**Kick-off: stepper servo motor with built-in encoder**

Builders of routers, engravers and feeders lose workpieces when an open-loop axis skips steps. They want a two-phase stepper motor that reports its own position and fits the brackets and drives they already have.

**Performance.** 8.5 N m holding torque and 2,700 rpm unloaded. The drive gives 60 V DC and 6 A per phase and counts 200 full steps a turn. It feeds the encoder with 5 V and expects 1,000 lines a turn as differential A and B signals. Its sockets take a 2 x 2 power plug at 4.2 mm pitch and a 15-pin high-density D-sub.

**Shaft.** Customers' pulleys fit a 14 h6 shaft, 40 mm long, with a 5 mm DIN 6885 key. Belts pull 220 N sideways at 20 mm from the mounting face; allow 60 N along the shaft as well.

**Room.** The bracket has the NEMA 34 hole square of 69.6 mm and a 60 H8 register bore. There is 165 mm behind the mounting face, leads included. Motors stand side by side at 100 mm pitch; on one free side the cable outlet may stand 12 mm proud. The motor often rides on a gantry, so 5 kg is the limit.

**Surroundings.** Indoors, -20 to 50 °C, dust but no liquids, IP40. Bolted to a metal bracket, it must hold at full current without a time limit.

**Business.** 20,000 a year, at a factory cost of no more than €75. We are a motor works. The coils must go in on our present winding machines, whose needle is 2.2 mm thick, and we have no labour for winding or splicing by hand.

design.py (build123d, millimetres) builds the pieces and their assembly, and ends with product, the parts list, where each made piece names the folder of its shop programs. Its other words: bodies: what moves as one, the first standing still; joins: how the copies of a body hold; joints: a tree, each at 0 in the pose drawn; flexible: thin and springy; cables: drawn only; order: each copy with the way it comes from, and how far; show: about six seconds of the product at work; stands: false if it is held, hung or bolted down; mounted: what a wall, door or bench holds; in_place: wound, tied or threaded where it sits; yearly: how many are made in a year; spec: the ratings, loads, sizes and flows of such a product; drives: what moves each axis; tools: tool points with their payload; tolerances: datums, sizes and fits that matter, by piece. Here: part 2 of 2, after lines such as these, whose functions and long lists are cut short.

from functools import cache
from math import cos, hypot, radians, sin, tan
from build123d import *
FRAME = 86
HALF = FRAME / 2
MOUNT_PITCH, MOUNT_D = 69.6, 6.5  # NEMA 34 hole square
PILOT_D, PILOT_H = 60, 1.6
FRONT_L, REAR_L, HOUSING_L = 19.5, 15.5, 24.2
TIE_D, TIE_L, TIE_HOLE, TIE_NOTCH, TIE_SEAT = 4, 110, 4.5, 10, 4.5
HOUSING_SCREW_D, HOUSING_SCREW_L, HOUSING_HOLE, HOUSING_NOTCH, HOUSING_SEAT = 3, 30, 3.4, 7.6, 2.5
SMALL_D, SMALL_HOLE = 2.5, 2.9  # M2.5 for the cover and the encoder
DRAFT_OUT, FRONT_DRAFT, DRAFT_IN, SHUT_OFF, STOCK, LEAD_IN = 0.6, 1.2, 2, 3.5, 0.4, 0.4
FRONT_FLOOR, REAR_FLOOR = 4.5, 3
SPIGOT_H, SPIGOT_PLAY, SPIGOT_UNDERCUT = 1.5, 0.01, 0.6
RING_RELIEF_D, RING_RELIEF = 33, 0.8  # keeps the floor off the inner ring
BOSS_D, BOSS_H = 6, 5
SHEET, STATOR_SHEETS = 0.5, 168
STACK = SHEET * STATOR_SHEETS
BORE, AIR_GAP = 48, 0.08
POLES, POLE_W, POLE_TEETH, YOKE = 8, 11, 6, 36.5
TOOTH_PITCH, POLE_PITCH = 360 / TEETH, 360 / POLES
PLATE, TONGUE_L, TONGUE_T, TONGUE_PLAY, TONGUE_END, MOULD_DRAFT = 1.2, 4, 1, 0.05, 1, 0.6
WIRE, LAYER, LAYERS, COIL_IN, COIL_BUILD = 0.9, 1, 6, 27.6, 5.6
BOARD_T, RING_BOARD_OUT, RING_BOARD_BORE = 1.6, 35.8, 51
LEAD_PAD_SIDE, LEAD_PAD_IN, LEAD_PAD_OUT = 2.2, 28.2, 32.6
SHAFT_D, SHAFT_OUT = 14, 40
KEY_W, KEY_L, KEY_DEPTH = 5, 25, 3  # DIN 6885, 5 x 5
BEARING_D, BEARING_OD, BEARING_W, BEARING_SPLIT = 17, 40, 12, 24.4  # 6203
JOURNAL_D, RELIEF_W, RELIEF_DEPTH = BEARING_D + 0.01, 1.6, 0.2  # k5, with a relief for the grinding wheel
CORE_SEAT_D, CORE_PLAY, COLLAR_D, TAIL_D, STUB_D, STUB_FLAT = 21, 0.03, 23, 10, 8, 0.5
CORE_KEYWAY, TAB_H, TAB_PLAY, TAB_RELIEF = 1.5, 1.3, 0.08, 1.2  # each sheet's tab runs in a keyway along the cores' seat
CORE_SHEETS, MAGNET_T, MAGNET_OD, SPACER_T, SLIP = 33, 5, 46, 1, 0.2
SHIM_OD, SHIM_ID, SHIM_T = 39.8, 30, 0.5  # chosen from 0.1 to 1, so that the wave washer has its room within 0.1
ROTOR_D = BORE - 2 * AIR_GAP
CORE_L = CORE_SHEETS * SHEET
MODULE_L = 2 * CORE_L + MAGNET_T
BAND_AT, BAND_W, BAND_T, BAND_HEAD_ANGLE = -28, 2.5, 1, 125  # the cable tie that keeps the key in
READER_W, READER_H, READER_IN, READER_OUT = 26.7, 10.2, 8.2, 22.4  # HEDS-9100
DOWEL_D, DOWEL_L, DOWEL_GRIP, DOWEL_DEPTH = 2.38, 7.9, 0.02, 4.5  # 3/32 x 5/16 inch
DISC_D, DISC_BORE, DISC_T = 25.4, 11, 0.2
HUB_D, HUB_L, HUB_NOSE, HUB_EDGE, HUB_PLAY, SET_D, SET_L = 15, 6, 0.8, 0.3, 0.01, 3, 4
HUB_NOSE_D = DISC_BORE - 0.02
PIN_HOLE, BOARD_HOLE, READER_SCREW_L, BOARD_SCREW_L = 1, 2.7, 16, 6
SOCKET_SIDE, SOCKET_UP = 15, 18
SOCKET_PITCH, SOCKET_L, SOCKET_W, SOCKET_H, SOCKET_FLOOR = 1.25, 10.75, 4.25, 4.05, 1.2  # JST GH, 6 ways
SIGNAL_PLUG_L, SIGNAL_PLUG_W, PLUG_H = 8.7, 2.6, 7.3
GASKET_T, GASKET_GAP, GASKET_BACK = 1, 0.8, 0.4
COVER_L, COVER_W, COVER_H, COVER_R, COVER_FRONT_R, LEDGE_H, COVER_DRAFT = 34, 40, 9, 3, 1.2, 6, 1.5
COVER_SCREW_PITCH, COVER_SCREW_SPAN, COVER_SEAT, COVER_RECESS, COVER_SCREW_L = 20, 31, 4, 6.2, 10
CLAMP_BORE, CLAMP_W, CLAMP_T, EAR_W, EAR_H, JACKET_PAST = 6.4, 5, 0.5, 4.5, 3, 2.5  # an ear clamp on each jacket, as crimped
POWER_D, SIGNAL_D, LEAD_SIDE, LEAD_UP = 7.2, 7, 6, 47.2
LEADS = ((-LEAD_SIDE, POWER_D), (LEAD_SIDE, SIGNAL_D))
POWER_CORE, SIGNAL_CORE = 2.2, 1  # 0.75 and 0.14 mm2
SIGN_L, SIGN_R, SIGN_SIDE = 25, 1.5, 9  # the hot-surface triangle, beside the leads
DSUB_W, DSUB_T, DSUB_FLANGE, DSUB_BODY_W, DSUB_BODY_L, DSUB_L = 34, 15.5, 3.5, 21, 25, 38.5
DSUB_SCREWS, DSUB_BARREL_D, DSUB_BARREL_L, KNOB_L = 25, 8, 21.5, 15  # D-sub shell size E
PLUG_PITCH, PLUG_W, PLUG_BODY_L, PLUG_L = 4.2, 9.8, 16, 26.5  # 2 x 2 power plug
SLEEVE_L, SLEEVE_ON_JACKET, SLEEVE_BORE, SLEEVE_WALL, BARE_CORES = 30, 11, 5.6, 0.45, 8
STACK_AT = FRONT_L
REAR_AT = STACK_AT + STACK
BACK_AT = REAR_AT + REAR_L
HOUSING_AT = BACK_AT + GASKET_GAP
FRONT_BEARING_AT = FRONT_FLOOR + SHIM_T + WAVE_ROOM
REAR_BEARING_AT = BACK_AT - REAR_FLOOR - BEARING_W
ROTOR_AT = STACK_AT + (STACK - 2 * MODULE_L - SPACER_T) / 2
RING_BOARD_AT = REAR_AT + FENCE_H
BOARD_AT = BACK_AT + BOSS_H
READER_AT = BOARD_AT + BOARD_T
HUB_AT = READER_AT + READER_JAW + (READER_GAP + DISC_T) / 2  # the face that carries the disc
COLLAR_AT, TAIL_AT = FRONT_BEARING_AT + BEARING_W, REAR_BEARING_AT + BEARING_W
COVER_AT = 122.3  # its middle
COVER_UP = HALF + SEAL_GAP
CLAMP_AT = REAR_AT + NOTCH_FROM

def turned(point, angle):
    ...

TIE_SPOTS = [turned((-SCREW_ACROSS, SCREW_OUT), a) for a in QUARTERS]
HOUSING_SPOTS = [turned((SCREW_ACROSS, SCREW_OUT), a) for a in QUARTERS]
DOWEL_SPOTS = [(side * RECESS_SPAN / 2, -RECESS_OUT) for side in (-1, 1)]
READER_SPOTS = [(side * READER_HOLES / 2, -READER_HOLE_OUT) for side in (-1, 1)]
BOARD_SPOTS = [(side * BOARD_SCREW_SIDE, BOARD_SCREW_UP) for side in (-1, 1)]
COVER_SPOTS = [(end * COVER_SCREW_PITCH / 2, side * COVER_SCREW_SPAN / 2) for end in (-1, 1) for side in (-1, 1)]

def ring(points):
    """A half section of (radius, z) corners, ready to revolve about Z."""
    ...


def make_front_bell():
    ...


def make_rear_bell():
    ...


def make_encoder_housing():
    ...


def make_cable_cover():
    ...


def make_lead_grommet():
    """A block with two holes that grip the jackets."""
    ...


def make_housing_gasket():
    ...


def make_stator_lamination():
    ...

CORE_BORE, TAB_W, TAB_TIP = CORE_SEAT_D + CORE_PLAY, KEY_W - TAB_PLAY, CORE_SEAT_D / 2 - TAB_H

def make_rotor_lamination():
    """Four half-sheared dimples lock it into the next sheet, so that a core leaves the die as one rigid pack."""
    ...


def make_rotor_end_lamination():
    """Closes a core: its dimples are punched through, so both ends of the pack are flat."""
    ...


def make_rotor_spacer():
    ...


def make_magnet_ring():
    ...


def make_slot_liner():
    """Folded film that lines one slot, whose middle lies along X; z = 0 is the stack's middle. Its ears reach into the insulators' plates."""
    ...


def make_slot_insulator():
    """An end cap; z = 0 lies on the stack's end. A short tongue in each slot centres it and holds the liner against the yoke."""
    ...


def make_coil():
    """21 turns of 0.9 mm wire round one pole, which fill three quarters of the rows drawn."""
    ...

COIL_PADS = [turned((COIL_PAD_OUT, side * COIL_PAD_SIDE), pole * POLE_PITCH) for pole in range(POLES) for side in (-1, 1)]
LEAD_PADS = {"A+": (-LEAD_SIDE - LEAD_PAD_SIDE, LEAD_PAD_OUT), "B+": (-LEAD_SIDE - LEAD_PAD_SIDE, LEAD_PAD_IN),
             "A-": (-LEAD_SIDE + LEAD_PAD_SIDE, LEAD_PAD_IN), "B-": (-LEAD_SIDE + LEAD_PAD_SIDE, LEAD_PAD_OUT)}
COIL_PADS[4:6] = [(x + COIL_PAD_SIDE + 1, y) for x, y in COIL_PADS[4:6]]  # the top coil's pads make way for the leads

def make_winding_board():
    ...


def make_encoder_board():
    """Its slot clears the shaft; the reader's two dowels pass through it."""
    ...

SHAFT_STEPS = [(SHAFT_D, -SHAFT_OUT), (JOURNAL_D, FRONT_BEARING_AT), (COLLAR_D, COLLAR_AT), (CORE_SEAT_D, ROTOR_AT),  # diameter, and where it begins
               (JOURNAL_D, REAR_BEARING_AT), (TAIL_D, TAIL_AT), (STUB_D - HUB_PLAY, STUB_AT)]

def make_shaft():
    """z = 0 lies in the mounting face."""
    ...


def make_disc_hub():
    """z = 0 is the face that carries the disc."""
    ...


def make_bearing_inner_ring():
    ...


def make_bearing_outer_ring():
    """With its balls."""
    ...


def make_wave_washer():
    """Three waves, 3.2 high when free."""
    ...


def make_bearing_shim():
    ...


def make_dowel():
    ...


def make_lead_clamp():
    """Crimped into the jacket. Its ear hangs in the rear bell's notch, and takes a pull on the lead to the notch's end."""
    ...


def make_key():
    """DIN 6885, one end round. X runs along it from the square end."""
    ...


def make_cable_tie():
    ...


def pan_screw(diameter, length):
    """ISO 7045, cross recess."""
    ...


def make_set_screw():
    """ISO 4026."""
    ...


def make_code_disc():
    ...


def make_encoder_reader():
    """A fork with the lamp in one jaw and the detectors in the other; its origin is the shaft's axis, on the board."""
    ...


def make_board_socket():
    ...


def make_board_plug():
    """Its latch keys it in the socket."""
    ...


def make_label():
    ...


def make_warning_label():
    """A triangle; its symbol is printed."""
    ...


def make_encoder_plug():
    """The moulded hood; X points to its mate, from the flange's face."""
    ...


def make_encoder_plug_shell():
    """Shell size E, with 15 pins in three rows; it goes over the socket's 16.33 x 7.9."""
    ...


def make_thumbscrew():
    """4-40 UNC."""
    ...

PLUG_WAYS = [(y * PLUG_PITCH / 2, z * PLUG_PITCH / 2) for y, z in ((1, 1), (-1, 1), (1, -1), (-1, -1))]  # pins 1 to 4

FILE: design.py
def make_power_plug():
    """X points to its mate, from the face where the cores go in."""
    latch = -PLUG_W / 2
    with BuildPart() as plug:
        Box(PLUG_BODY_L, PLUG_W, PLUG_W, align=(Align.MIN, Align.CENTER, Align.CENTER))
        fillet(plug.edges().filter_by(Axis.X), 0.5)
        with BuildSketch(Plane.YZ.offset(PLUG_BODY_L)):
            with Locations(*PLUG_WAYS[::3]):
                RectangleRounded(3.7, 3.7, 0.3)
            with Locations(*PLUG_WAYS[1:3]):
                RectangleRounded(3.7, 3.7, 1.3)
        extrude(amount=PLUG_L - PLUG_BODY_L)
        with BuildSketch():
            Polygon((3, latch - 4.2), (3, latch - 3), (9, latch - 2.2), (9, latch), (11, latch), (11, latch - 2.2), (18, latch - 2.2), (18, latch - 1),
                    (20, latch - 1), (22, latch - 2.6), (20, latch - 3.4), (9, latch - 3.4), align=None)
        extrude(amount=1.8, both=True)
        for face, depth, size in ((0, 8, POWER_CORE + 0.6), (PLUG_L, -8, 2)):
            with BuildSketch(Plane.YZ.offset(face)):
                with Locations(*PLUG_WAYS):
                    Circle(size / 2)
            extrude(amount=depth, mode=Mode.SUBTRACT)
    return plug.part


def make_shrink_sleeve():
    """Shrunk over the jacket's end and the cores."""
    inside = [(POWER_D / 2, 0), (POWER_D / 2, SLEEVE_ON_JACKET), (SLEEVE_BORE / 2, SLEEVE_ON_JACKET + 3), (SLEEVE_BORE / 2, SLEEVE_L)]
    with BuildPart() as sleeve:
        revolve(ring(inside + [(r + SLEEVE_WALL, z) for r, z in reversed(inside)]), Axis.Z)
    return sleeve.part


def at(x, across=0, up=0, turn=0):
    """A place on the motor, with Z along the shaft toward the rear."""
    return Location(Plane.YZ) * Location((across, up + HALF, x), (0, 0, turn))


def spot(x, across=0, up=0):
    return [x, across, up + HALF]


FLIP, TO_KEY = Rotation(180, 0, 0), Rotation(0, -90, 0)
COVER_PLACE = Location((COVER_AT, 0, HALF + COVER_UP))
DSUB_PLACE = Location((148.6, -106.2, DSUB_T / 2), (0, 0, 15))
PLUG_PLACE = Location((55.3, -112.2, PLUG_W / 2), (0, 0, -34))
MODULES_AT = (ROTOR_AT, ROTOR_AT + MODULE_L + SPACER_T)
# North, south, south, north. The south cores are turned over, which sets their teeth between those of the north ones.
CORES = [at(MODULES_AT[0]), at(MODULES_AT[0] + MODULE_L) * FLIP, at(MODULES_AT[1] + CORE_L) * FLIP, at(MODULES_AT[1] + CORE_L + MAGNET_T)]

if __name__ == "__main__":
    stator_sheet, rotor_sheet, end_sheet = make_stator_lamination(), make_rotor_lamination(), make_rotor_end_lamination()
    liner, insulator, coil, magnet = make_slot_liner(), make_slot_insulator(), make_coil(), make_magnet_ring()
    dowel, lead_clamp = make_dowel(), make_lead_clamp()
    inner_ring, outer_ring, thumbscrew = make_bearing_inner_ring(), make_bearing_outer_ring(), make_thumbscrew()
    tie_screw, housing_screw = pan_screw(TIE_D, TIE_L), pan_screw(HOUSING_SCREW_D, HOUSING_SCREW_L)
    cover_screw, reader_screw, board_screw = (pan_screw(SMALL_D, length) for length in (COVER_SCREW_L, READER_SCREW_L, BOARD_SCREW_L))
    assembly = Compound(children=[
        at(0) * make_front_bell(),  # Front bell-1
        at(REAR_AT) * make_rear_bell(),  # Rear bell-1
        at(HOUSING_AT) * make_encoder_housing(),  # Encoder housing-1
        COVER_PLACE * make_cable_cover(),  # Cable cover-1
        COVER_PLACE * make_lead_grommet(),  # Lead grommet-1
        *[at(CLAMP_AT, side, LEAD_UP) * lead_clamp for side, _ in LEADS],  # Lead clamp
        at(BACK_AT - (GASKET_T - GASKET_GAP) / 2) * make_housing_gasket(),  # Housing gasket-1
        *[at(STACK_AT + k * SHEET) * stator_sheet for k in range(STATOR_SHEETS)],  # Stator lamination
        *[at(STACK_AT + STACK / 2, turn=(k + 0.5) * POLE_PITCH) * liner for k in range(POLES)],  # Slot liner
        at(STACK_AT) * FLIP * insulator,  # Slot insulator-1
        at(REAR_AT) * insulator,  # Slot insulator-2
        *[at(STACK_AT + STACK / 2, turn=k * POLE_PITCH) * Rotation(0, 90, 0) * coil for k in range(POLES)],  # Stator coil
        at(RING_BOARD_AT) * make_winding_board(),  # Winding board-1
        at(0) * make_shaft(),  # Shaft-1
        *[core * Location((0, 0, k * SHEET)) * rotor_sheet for core in CORES for k in range(CORE_SHEETS - 1)],  # Rotor lamination
        *[core * Location((0, 0, CORE_L - SHEET)) * end_sheet for core in CORES],  # Rotor end lamination
        *[at(x + CORE_L) * magnet for x in MODULES_AT],  # Rotor magnet
        at(ROTOR_AT + MODULE_L) * make_rotor_spacer(),  # Rotor spacer-1
        *[at(x) * inner_ring for x in (FRONT_BEARING_AT, REAR_BEARING_AT)],  # Bearing inner ring
        *[at(x) * outer_ring for x in (FRONT_BEARING_AT, REAR_BEARING_AT)],  # Bearing outer ring
        at(FRONT_FLOOR) * make_bearing_shim(),  # Bearing shim-1
        at(FRONT_FLOOR + SHIM_T) * make_wave_washer(),  # Wave washer-1
        at(-SHAFT_OUT, KEY_DEPTH - SHAFT_D / 2) * TO_KEY * make_key(),  # Key-1
        at(BAND_AT) * make_cable_tie(),  # Cable tie-1
        at(HUB_AT) * make_disc_hub(),  # Disc hub-1
        at(HUB_AT - DISC_T) * make_code_disc(),  # Encoder disc-1
        at(HUB_AT + HUB_L / 2, STUB_FLAT - STUB_D / 2 - SET_L) * TO_KEY * make_set_screw(),  # Hub set screw, thread lock-1
        *[at(BOARD_AT - DOWEL_DEPTH, *xy) * dowel for xy in DOWEL_SPOTS],  # Reader dowel
        at(BOARD_AT) * make_encoder_board(),  # Encoder board-1
        at(READER_AT) * make_encoder_reader(),  # Encoder reader-1
        at(READER_AT, SOCKET_SIDE, SOCKET_UP) * make_board_socket(),  # Board socket-1
        at(READER_AT + SOCKET_FLOOR, SOCKET_SIDE, SOCKET_UP) * make_board_plug(),  # Board plug-1
        *[at(TIE_SEAT, *xy) * FLIP * tie_screw for xy in TIE_SPOTS],  # Tie screw, thread lock
        *[at(HOUSING_AT + HOUSING_L - HOUSING_SEAT, *xy) * housing_screw for xy in HOUSING_SPOTS],  # Housing screw, thread lock
        *[COVER_PLACE * Location((*xy, COVER_SEAT), (0, 0, 30)) * cover_screw for xy in COVER_SPOTS],  # Cover screw, thread lock
        *[at(READER_AT + READER_H, *xy) * reader_screw for xy in READER_SPOTS],  # Reader screw, nylon patch
        *[at(READER_AT, *xy) * board_screw for xy in BOARD_SPOTS],  # Board screw, nylon patch
        Location(spot(STACK_AT + STACK / 2, -HALF), (90, 0, 0)) * make_label(),  # Rating label-1
        Location((STACK_AT + STACK / 3, SIGN_SIDE, FRAME)) * make_warning_label(),  # Warning label-1
        DSUB_PLACE * make_encoder_plug(),  # Encoder plug-1
        DSUB_PLACE * make_encoder_plug_shell(),  # Encoder plug shell-1
        *[DSUB_PLACE * Location((-DSUB_BARREL_L, side * DSUB_SCREWS / 2, 0)) * TO_KEY * thumbscrew for side in (-1, 1)],  # Thumbscrew
        PLUG_PLACE * make_power_plug(),  # Power plug-1
        PLUG_PLACE * Location((-BARE_CORES - SLEEVE_L, 0, 0), (0, 90, 0)) * make_shrink_sleeve(),  # Shrink sleeve-1
    ])


def copies(name, first, last):
    return [f"{name}-{k}" for k in range(first, last + 1)]


def put(*names, way=(1, 0, 0), travel=30):
    return {"put": list(names), "from": list(way), "travel": travel}


def cable(diameter, finish, *points):
    """Points are (place, direction) or a place alone."""
    return {"d": diameter, "finish": finish, "through": [["stator", *map(list, p)] if len(p) == 2 else ["stator", list(p)] for p in points]}


def on(place, *point):
    return list((place * Location(point)).position)


def heading(place, way=1):
    return list(place.x_axis.direction * way)


REAR, FRONT, UP, DOWN, NEAR = (1, 0, 0), (-1, 0, 0), (0, 0, 1), (0, 0, -1), (0, -1, 0)
COVER_FRONT_AT = COVER_AT - COVER_L / 2
JACKET_END_AT = CLAMP_AT + CLAMP_W + JACKET_PAST
CORE_OFF = POWER_CORE / 2 + 0.05
SLEEVE_START = -BARE_CORES - SLEEVE_L
POWER_WAY = [(92, -6, 90.2), (73, -6.9, 90), (58, -7.4, 90), (39, -6.1, 90), (21, -4, 90.2), (7, -3, 90.2), (-3, -3.4, 89), (-15.5, -6.2, 85),
             (-27, -11.7, 80), (-34, -20.4, 75), (-37, -29, 70.5), (-36.3, -39.4, 64), (-32, -48, 57), (-22.4, -58, 45), (-10.7, -66.3, 30),
             (1, -74.8, 16), (13, -83, 7.5)]
SIGNAL_WAY = [(95, 5.8, 90.8), (82, 3, 93.5), (69.5, -1.8, 96.5), (58, -8.7, 98.3), (47, -18.2, 98.3), (38, -28, 96), (32.7, -38.3, 92),
              (30.8, -48.4, 85), (31.2, -57, 76), (35.5, -72.7, 56), (42.4, -87.5, 38), (51, -99, 27), (64.7, -109, 18), (78.3, -115.2, 12),
              (96.4, -118.2, 8.3)]
PHASES = {"B-": "blue", "A-": "red", "A+": "black", "B+": "yellow"}  # power plug, pins 1 to 4
SIGNALS = {"B+": "yellow", "B-": "green", "GND": "white", "VIN": "red", "A-": "blue", "A+": "black"}  # board socket 1 to 6; D-sub 11, 12, 3, 2, 13, 1


def power_core(phase):
    """From the jacket's end, through the notch in a half turn, to its hole in the winding board."""
    across, up = LEAD_PADS[phase]
    side = -LEAD_SIDE + (CORE_OFF if across > -LEAD_SIDE else -CORE_OFF)
    high = LEAD_UP + (CORE_OFF if up == LEAD_PAD_IN else -CORE_OFF)
    radius = (high - up) / 2
    arc = [(spot(JACKET_END_AT + radius * sin(radians(a)), side + (across - side) * a / 180, up + radius * (1 + cos(radians(a)))),
            (cos(radians(a)), 0, -sin(radians(a)))) for a in (0, 45, 90, 135, 180)]
    return cable(POWER_CORE, f"{PHASES[phase]} plastic", *arc, (spot(RING_BOARD_AT + BOARD_T, across, up), FRONT))


def plug_core(phase, way):
    y, z = way
    near = [v * CORE_OFF / (PLUG_PITCH / 2) for v in way]
    ahead = heading(PLUG_PLACE)
    return cable(POWER_CORE, f"{PHASES[phase]} plastic", (on(PLUG_PLACE, SLEEVE_START + SLEEVE_ON_JACKET, *near), ahead),
                 (on(PLUG_PLACE, -BARE_CORES, *near), ahead), (on(PLUG_PLACE, 0, y, z), ahead), (on(PLUG_PLACE, 7.5, y, z), ahead))


def signal_core(pin, colour):
    """From the jacket's end, down through the housing's notch, into the plug on the encoder board."""
    across, top = SOCKET_SIDE + (pin - 2.5) * SOCKET_PITCH, READER_AT + PLUG_H
    side, high = LEAD_SIDE + (pin - 2.5) * 1.05, LEAD_UP
    return cable(SIGNAL_CORE, f"{colour} plastic", (spot(JACKET_END_AT, side, high), REAR),
                 (spot(top - 3.5, side, high - 6.5), DOWN), (spot(top, (3 * side + across) / 4, SOCKET_UP + 13), (0.6, 0.3, -0.75)),
                 (spot(top + 5, (side + 4 * across) / 5, SOCKET_UP + 4.8), (0, 0.4, -0.9)), (spot(top, across, SOCKET_UP), FRONT))


def bell_tolerances(face, floor, way, *more):
    """A bell seats on its joint face and is centred by its spigot; the bearing's seat runs true to both."""
    spigot = [(BORE - SPIGOT_PLAY) / 2, 0, face + way * SPIGOT_H / 2]
    return {"general": "ISO 2768-mK", "datums": [[0, -HALF + 1.5, face], spigot], "features": [
        {"at": spigot, "size": "js6"}, {"at": [BEARING_OD / 2, 0, (face + floor) / 2], "size": "H7", "position": 0.025, "ra": 1.6},
        {"at": [(BEARING_OD + RING_RELIEF_D) / 4, 0, floor], "place": 0.05}, *more]}


def core_steps(number):
    """A core's sheets are clinched to each other as they leave the die."""
    first, *rest = ROTOR_PACKS[number - 1]
    way = list(CORES[number - 1].z_axis.direction)
    return {"group": f"core {number}", "steps": [{"put": [first]}, *[put(sheet, way=way, travel=5) for sheet in rest]]}


def rotor_sheet_tolerances():
    """Tips, bore and tab. The tips are ground between the shaft's centres, and run true to its journals within 0.02.
    Each rotor is ground 0.160 to 0.176 under the measured bore of its own stator; over all bores that makes 0.016 either way."""
    return {"general": "ISO 2768-fH", "features": [
        {"at": [*turned((ROTOR_D / 2, 0), TOOTH_PITCH / 4), SHEET / 2], "size": [-0.016, 0.016]}, {"at": [CORE_BORE / 2, 0, SHEET / 2], "size": [0, 0.08]},
        *[{"at": [-TAB_TIP - TAB_H / 2, side * TAB_W / 2, SHEET / 2], "place": 0.035} for side in (-1, 1)]]}


STATOR_PACK, LINERS = copies("Stator lamination", 1, STATOR_SHEETS), copies("Slot liner", 1, POLES)
ROTOR_PACKS = [[*copies("Rotor lamination", k * (CORE_SHEETS - 1) + 1, (k + 1) * (CORE_SHEETS - 1)), f"Rotor end lamination-{k + 1}"] for k in range(4)]
ROTOR_SHEETS = [sheet for pack in ROTOR_PACKS for sheet in pack]
ROTOR_RINGS = {"Rotor magnet-1": (ROTOR_PACKS[0][-1], ROTOR_PACKS[1][-1]), "Rotor spacer-1": (ROTOR_PACKS[1][0], ROTOR_PACKS[2][-1]),
               "Rotor magnet-2": (ROTOR_PACKS[2][0], ROTOR_PACKS[3][0])}  # and the sheets that each lies between
ROTOR_ROW = ["@core 1", "Rotor magnet-1", "@core 2", "Rotor spacer-1", "@core 3", "Rotor magnet-2", "@core 4"]
COILS = copies("Stator coil", 1, POLES)
DSUB = "moulded D-sub plug HD15 male with thumbscrews, on a shielded lead of 3 pairs"
DSUB_PARTS = ["Encoder plug-1", "Encoder plug shell-1", "Thumbscrew-1", "Thumbscrew-2"]
BEARING = {"bought": "ball bearing 6203-2Z/C3 17 x 40 x 12, greased for -30 to 150 C", "material": "steel", "finish": "steel"}
CASTING = {"material": "aluminium A380", "finish": "#2b2b2e paint"}

product = {
    "name": "Closed-loop stepper motor with encoder, NEMA 34",
    "yearly": 20000,
    "pieces": {
        "Front bell": {"folder": "front_bell", **CASTING},
        "Rear bell": {"folder": "rear_bell", **CASTING},
        "Encoder housing": {"folder": "encoder_housing", **CASTING},
        "Cable cover": {"folder": "cable_cover", **CASTING},
        "Lead grommet": {"folder": "lead_grommet", "material": "rubber NBR", "finish": "black rubber"},
        "Housing gasket": {"folder": "housing_gasket", "material": "rubber NBR", "finish": "black rubber"},
        "Stator lamination": {"folder": "stator_lamination", "material": "electrical steel M400-50A", "finish": "#33322f paint"},
        "Rotor lamination": {"folder": "rotor_lamination", "material": "electrical steel M400-50A", "finish": "steel"},
        "Rotor end lamination": {"folder": "rotor_end_lamination", "material": "electrical steel M400-50A", "finish": "steel"},
        "Rotor spacer": {"folder": "rotor_spacer", "material": "aluminium 5052-H32", "finish": "aluminium"},
        "Slot insulator": {"folder": "slot_insulator", "material": "PA6-GF30", "finish": "white plastic"},
        "Slot liner": {"folder": "slot_liner", "material": "PET", "finish": "ivory plastic"},
        "Shaft": {"folder": "shaft", "material": "stainless steel 303", "finish": "stainless steel"},
        "Disc hub": {"folder": "disc_hub", "material": "aluminium 6061-T6", "finish": "aluminium"},
        "Winding board": {"folder": "winding_board", "material": "FR4", "finish": "green plastic"},
        "Encoder board": {"folder": "encoder_board", "material": "FR4", "finish": "green plastic"},
        # Only the wire is bought: the maker winds it in place and varnishes it, and each coil is drawn as one block
        "Stator coil": {"bought": "enamelled copper winding wire 0.9 mm grade 2, 4.4 m, 6 A", "material": "copper", "finish": "copper", "grams": 25},
        "Rotor magnet": {"bought": "NdFeB ring magnet N38SH 46 x 21.2 x 5, axially oriented, supplied unmagnetised", "material": "NdFeB", "finish": "nickel",
                         "grams": 49},
        "Bearing inner ring": BEARING,
        "Bearing outer ring": BEARING,
        "Wave washer": {"bought": "wave spring washer for 6203 bearings 39.2 x 30.5 x 0.5, free height 3.2, 130 N at 1.5", "material": "spring steel",
                        "finish": "blackened steel", "grams": 1.9, "flexible": True},
        "Bearing shim": {"bought": "shim ring for 6203 outer rings 39.8 x 30 x 0.5, from a set of 0.1 to 1", "material": "spring steel", "finish": "steel",
                         "grams": 2.1},
        "Reader dowel": {"bought": "dowel pin ASME B18.8.2 3/32 x 5/16 inch", "material": "steel", "finish": "steel", "grams": 0.3},
        "Lead clamp": {"bought": "one-ear crimp clamp 6.3 to 7.5, band 5 x 0.5", "material": "stainless steel 304", "finish": "stainless steel", "grams": 0.6},
        "Key": {"bought": "parallel key DIN 6885 5 x 5 x 25", "material": "steel C45", "finish": "blackened steel", "grams": 4.8},
        "Cable tie": {"bought": "cable tie 2.5 x 100", "material": "PA6", "finish": "white plastic", "grams": 0.2, "flexible": True},
        "Encoder disc": {"bought": "code wheel 25.4 mm, 1000 lines, polyester film, -40 to 100 C", "material": "PET", "finish": "clear", "grams": 0.1},
        "Encoder reader": {"bought": "optical encoder module HEDS-9100#B00, 1000 lines, 5 V 17 mA", "material": "PC", "finish": "black plastic", "grams": 4},
        "Board socket": {"bought": "JST GH socket BM06B-GHS-TBT, 6 ways, 1 A", "material": "PA6", "finish": "ivory plastic", "grams": 0.2},
        "Board plug": {"bought": "JST GH plug GHR-06V-S, 6 ways, 1 A", "material": "PA6", "finish": "white plastic", "grams": 0.2},
        "Tie screw, thread lock": {"bought": f"long pan head machine screw M{TIE_D} x {TIE_L}, cross recess, 8.8", "material": "steel",
                                   "finish": "zinc steel", "grams": 12,
                                   "threads": [{"male": True, "d": TIE_D, "pitch": 0.7, "from": [0, 0, 25 - TIE_L], "to": [0, 0, -TIE_L]}]},
        "Housing screw, thread lock": {"bought": f"ISO7045 M{HOUSING_SCREW_D}x{HOUSING_SCREW_L}", "finish": "blackened steel"},
        "Cover screw, thread lock": {"bought": f"ISO7045 M{SMALL_D}x{COVER_SCREW_L}", "finish": "blackened steel"},
        "Reader screw, nylon patch": {"bought": f"ISO7045 M{SMALL_D}x{READER_SCREW_L}", "finish": "zinc steel"},
        "Board screw, nylon patch": {"bought": f"ISO7045 M{SMALL_D}x{BOARD_SCREW_L}", "finish": "zinc steel"},
        "Hub set screw, thread lock": {"bought": f"ISO4026 M{SET_D}x{SET_L}"},
        "Rating label": {"bought": "self-adhesive polyester label 50 x 30", "material": "PET", "finish": "white plastic", "grams": 0.2},
        "Warning label": {"bought": "self-adhesive polyester warning triangle 25 mm, hot surface, ISO 7010 W017", "material": "PET",
                          "finish": "yellow plastic", "grams": 0.04},
        "Encoder plug": {"bought": DSUB, "material": "PVC", "finish": "#2a2b30 plastic", "grams": 16},
        "Encoder plug shell": {"bought": DSUB, "material": "steel", "finish": "nickel", "grams": 1.4},
        "Thumbscrew": {"bought": DSUB, "material": "steel", "finish": "#2a2b30 plastic", "grams": 2},
        "Power plug": {"bought": "plug 2 x 2 ways, 4.2 mm pitch, with crimp contacts, 9 A 600 V", "material": "PA6", "finish": "#e2ddd5 plastic", "grams": 3},
        "Shrink sleeve": {"bought": "heat-shrink sleeve 9.5 mm, 2:1", "material": "HDPE", "finish": "black rubber", "grams": 0.4},  # polyolefin
    },
    "bodies": {
        "stator": ["Rear bell-1"],
        "rotor": ["Shaft-1", *ROTOR_SHEETS, *ROTOR_RINGS, "Bearing inner ring-1", "Bearing inner ring-2", "Key-1", "Cable tie-1", "Disc hub-1",
                  "Encoder disc-1", "Hub set screw, thread lock-1"],
    },
    "joins": [
        *[[a, b, "weld"] for a, b in zip(STATOR_PACK, STATOR_PACK[1:])],  # four laser seams, in the grooves
        *[[a, b, "crimp"] for pack in ROTOR_PACKS for a, b in zip(pack, pack[1:])],  # the die clinches their dimples
        *[[sheet, "Shaft-1", "glue"] for sheet in ROTOR_SHEETS],  # epoxy, good to 150 C; the tabs carry the torque too
        *[[name, sheet, "glue"] for name, sheets in ROTOR_RINGS.items() for sheet in sheets],
        *[[coil_name, f"Slot insulator-{k}", "tie"] for coil_name in COILS for k in (1, 2)],  # wound tight and varnished
        *[[coil_name, liner_name, "tie"] for coil_name, liner_name in zip(COILS, LINERS)],  # each coil binds the liners beside its pole
        ["Winding board-1", "Slot insulator-2", "glue"],  # the sixteen soldered coil ends hold it too
        ["Bearing inner ring-1", "Shaft-1", "press"],
        ["Bearing inner ring-2", "Shaft-1", "press"],
        ["Bearing outer ring-2", "Rear bell-1", "glue"],  # retaining compound: this bearing locates the rotor and the code disc
        ["Cable tie-1", "Key-1", "tie"],  # for shipping; in use it is cut off, and the driven hub keeps the key in
        ["Cable tie-1", "Shaft-1", "tie"],
        ["Encoder disc-1", "Disc hub-1", "glue"],  # its track is centred on the hub's bore within 0.01 while the glue sets
        *[[name, "Rear bell-1", "press"] for name in copies("Reader dowel", 1, 2)],
        ["Encoder reader-1", "Encoder board-1", "solder"],
        ["Board socket-1", "Encoder board-1", "solder"],
        ["Board plug-1", "Board socket-1", "press"],  # it latches; the latch's hook isn't drawn
        ["Rating label-1", STATOR_PACK[STATOR_SHEETS // 2], "glue"],  # it sticks to all the sheets under it
        ["Warning label-1", STATOR_PACK[STATOR_SHEETS // 3], "glue"],  # so does this one
    ],
    "joints": [{"name": "shaft", "type": "hinge", "on": "stator", "moves": "rotor", "at": spot(0), "axis": list(REAR)}],
    "drives": [{"joint": "shaft", "by": ["Stator coil-1", "Rotor magnet-1"], "rated": 6, "peak": 8.5, "speed": 2700 * 6, "brake": False}],
    "tools": [{"on": "Shaft-1", "at": spot(-SHAFT_OUT / 2), "payload_kg": 22}],  # the shaft's side load of 220 N, as a mass
    # Heat: 6 A in both phases lose 50 W warm. On its flange at 50 C the case reaches 95 C and the winding 103 C; class B allows 130.
    # Supply rails; the drive is a box of its own, and holds the stop circuit:
    #   phases A and B: chopped from 60 V DC, 6 A each; power plug (9 A), 4 x 0.75 mm2, winding board, four coils in series to a phase, 0.53 ohm.
    #   encoder: 5 V, 0.15 A at most; D-sub pins 2 and 3, encoder lead, board plug, encoder board, reader.
    #   A+, A-, B+, B-: RS-422 from the board's line driver to D-sub pins 1, 13, 11, 12. There is no brake, fan or other sensor.
    # The cores are drawn only outside their jackets, and the encoder lead's shield is left out
    "cables": [
        cable(POWER_D, "#26262a rubber", (spot(JACKET_END_AT, -LEAD_SIDE, LEAD_UP), FRONT), (spot(COVER_FRONT_AT - 1, -LEAD_SIDE, LEAD_UP), FRONT), *POWER_WAY,
              (on(PLUG_PLACE, SLEEVE_START, 0, 0), heading(PLUG_PLACE)), (on(PLUG_PLACE, SLEEVE_START + SLEEVE_ON_JACKET, 0, 0), heading(PLUG_PLACE))),
        cable(SIGNAL_D, "#26262a rubber", (spot(JACKET_END_AT, LEAD_SIDE, LEAD_UP), FRONT), (spot(COVER_FRONT_AT - 1, LEAD_SIDE, LEAD_UP), FRONT), *SIGNAL_WAY,
              (on(DSUB_PLACE, -DSUB_L, 0, 0), heading(DSUB_PLACE)), (on(DSUB_PLACE, -DSUB_BODY_L, 0, 0), heading(DSUB_PLACE))),
        *[power_core(phase) for phase in PHASES],
        *[plug_core(phase, way) for phase, way in zip(PHASES, PLUG_WAYS)],
        *[signal_core(pin, colour) for pin, colour in enumerate(SIGNALS.values())],
        *[cable(WIRE, "copper", (spot(REAR_AT + PLATE + COIL_BUILD, *pad), REAR), (spot(RING_BOARD_AT + BOARD_T + 0.8, *pad), REAR)) for pad in COIL_PADS],
    ],
    "order": [
        # The stack is gauged to its height under load, welded and honed.
        {"group": "stack", "steps": [{"put": STATOR_PACK[:1]}, *[put(sheet, travel=5) for sheet in STATOR_PACK[1:]]]},
        {"group": "wound stator", "steps": [
            {"put": ["@stack"]}, put(*LINERS, travel=STACK + 10), put("Slot insulator-1", way=FRONT), put("Slot insulator-2"),
            {"put": COILS, "in_place": "wound"},  # and varnished
            # The power lead is soldered into the bare board, and its joints are trimmed and inspected; the coil ends follow, on the open side.
            put("Winding board-1")]},
        *[core_steps(number) for number in (1, 2, 3, 4)],
        {"group": "rotor", "steps": [
            # A comb in the teeth holds the cores half a pitch apart until the epoxy has set. The rotor, not yet magnetic, is then ground
            # to the measured bore of its own stator, given that stator's number, and washed.
            {"put": ["Shaft-1"]}, *[put(name, travel=120) for name in ROTOR_ROW],
            put("Bearing inner ring-1", "Bearing outer ring-1", way=FRONT, travel=65), put("Bearing inner ring-2", "Bearing outer ring-2", travel=40)]},
        {"group": "code wheel", "steps": [
            {"put": ["Disc hub-1"]}, put("Encoder disc-1", way=FRONT, travel=5), put("Hub set screw, thread lock-1", way=NEAR, travel=10)]},
        {"group": "encoder", "steps": [{"put": ["Encoder board-1"]}, put("Encoder reader-1", "Board socket-1", travel=10)]},
        {"put": ["Rear bell-1"]},
        put(*copies("Reader dowel", 1, 2), travel=10),

        put("@wound stator", way=FRONT),  # its lead goes first, through the bell's notch
        put("@rotor", way=FRONT, travel=140),  # between centres, one of which reaches through the rear bell
        put("Wave washer-1", way=FRONT, travel=50),
        put("Bearing shim-1", way=FRONT, travel=50),  # chosen to the measured height of the front bearing over the stack
        put("Front bell-1", way=FRONT, travel=70),
        put(*copies("Tie screw, thread lock", 1, 4), way=FRONT, travel=TIE_L + 10),
        # The closed motor is magnetised now, its two modules in opposite senses.
        put("@code wheel", "@encoder", travel=20),  # the disc lies in the fork; the set screw is tightened once the reader is fast
        put(*copies("Reader screw, nylon patch", 1, 2), *copies("Board screw, nylon patch", 1, 2), travel=20),
        put("Board plug-1", travel=15),
        put("Housing gasket-1"),
        put("Encoder housing-1"),
        put(*copies("Housing screw, thread lock", 1, 4), travel=40),
        # Clamps and grommet are threaded on each lead before its last plug, and come down with it; the order lists no cables
        put(*copies("Lead clamp", 1, 2), way=UP, travel=15),
        put("Lead grommet-1", way=UP, travel=15),
        put("Cable cover-1", way=UP, travel=15),
        put(*copies("Cover screw, thread lock", 1, 4), way=UP, travel=20),
        put("Shrink sleeve-1", way=heading(PLUG_PLACE), travel=40),
        put("Power plug-1", way=heading(PLUG_PLACE)),
        put(*DSUB_PARTS, way=heading(DSUB_PLACE)),  # comes moulded on its lead
        put("Key-1", way=NEAR, travel=10),
        {"put": ["Cable tie-1"], "in_place": "tied"},
        put("Rating label-1", way=NEAR, travel=10),
        put("Warning label-1", way=UP, travel=10),
    ],
    "show": [
        *[{"move": {"shaft": 90 * k}, "seconds": 0.6} for k in (1, 2, 3, 4)],
        {"move": {"shaft": 0}, "seconds": 1.2},
        {"move": {"shaft": 1440}, "seconds": 2.5, "steady": True},
    ],
    "tolerances": {
        "Front bell": bell_tolerances(FRONT_L, FRONT_FLOOR, 1, {"at": [PILOT_D / 2, 0, -LEAD_IN], "size": "h8", "position": 0.05},
                                      {"at": [0, -PILOT_D / 2 - 4, 0], "place": 0.05}),
        "Rear bell": bell_tolerances(0, REAR_L - REAR_FLOOR, -1,
                                     *[{"at": [x, y, REAR_L + BOSS_H - DOWEL_DEPTH / 2], "size": "H7", "position": 0.05} for x, y in DOWEL_SPOTS],
                                     *[{"at": [x, y, REAR_L + BOSS_H / 2], "position": 0.1} for x, y in READER_SPOTS + BOARD_SPOTS]),
        # The heights of the stack and of each core hold PACK_BAND; the bearing shim takes up what is left.
        "Stator lamination": {"general": "ISO 2768-mK", "features": [{"at": [*turned((BORE / 2, 0), TOOTH_PITCH / 2), SHEET / 2], "size": "H6"}]},
        "Rotor lamination": rotor_sheet_tolerances(),
        "Rotor end lamination": rotor_sheet_tolerances(),
        "Shaft": {"general": "ISO 2768-mK", "datums": [[(JOURNAL_D + COLLAR_D) / 4, 0, COLLAR_AT], [JOURNAL_D / 2, 0, COLLAR_AT - BEARING_W / 2]], "features": [
            {"at": [SHAFT_D / 2, 0, -SHAFT_OUT / 2], "size": "h6", "position": 0.03, "ra": 0.8},
            *[{"at": [JOURNAL_D / 2, 0, z + BEARING_W / 2], "size": "h5", "position": 0.01, "ra": 0.4} for z in (FRONT_BEARING_AT, REAR_BEARING_AT)],
            {"at": [CORE_SEAT_D / 2, 0, ROTOR_AT + MODULE_L], "size": "h7", "position": 0.03},
            {"at": [(STUB_D - HUB_PLAY) / 2, 0, HUB_AT + HUB_L / 2], "size": "h5", "position": 0.01, "ra": 0.8},
            *[{"at": [(before + after) / 4, 0, z], "place": 0.1} for (before, _), (after, z) in zip(SHAFT_STEPS[2:], SHAFT_STEPS[3:])],  # shoulders
            # The keyways' widths, stated at their round ends: N9 for the key, H9 for the cores' tabs
            {"at": [KEY_DEPTH / 2 - SHAFT_D / 2, 0, KEY_L - SHAFT_OUT], "size": [-0.03, 0]},
            {"at": [CORE_KEYWAY / 2 - CORE_SEAT_D / 2, 0, ROTOR_AT - KEY_W / 2], "size": "H9"}]},
        "Disc hub": {"general": "ISO 2768-fH", "datums": [[(HUB_NOSE_D + HUB_D) / 4, 0, 0], [STUB_D / 2, 0, HUB_L / 2]], "features": [
            {"at": [STUB_D / 2, 0, HUB_L / 2], "size": "H6"}, {"at": [HUB_NOSE_D / 2, 0, -DISC_T], "size": "h6", "position": 0.02}]},
    },
    "stands": False,
    "mounted": ["Front bell-1"],
    "spec": {
        "grams": 4000, "volts": 60, "watts": 250, "ip": 40, "rpm": 2700, "celsius": [-20, 50],  # watts and ip are estimates
        "ambient": 95,  # the air round the boards: the case of a flanged motor that holds 6 A in both phases at 50 C; the encoder bears 100
        "mates": [["Front bell-1", f"holes {MOUNT_PITCH}"]],
        "loads": [{"on": "Shaft-1", "newtons": 220, "way": list(DOWN), "at": spot(-SHAFT_OUT / 2)},
                  {"on": "Shaft-1", "newtons": 60, "way": list(REAR), "at": spot(-SHAFT_OUT)},
                  {"joint": "shaft", "newton_metres": 8.5}],
    },
}
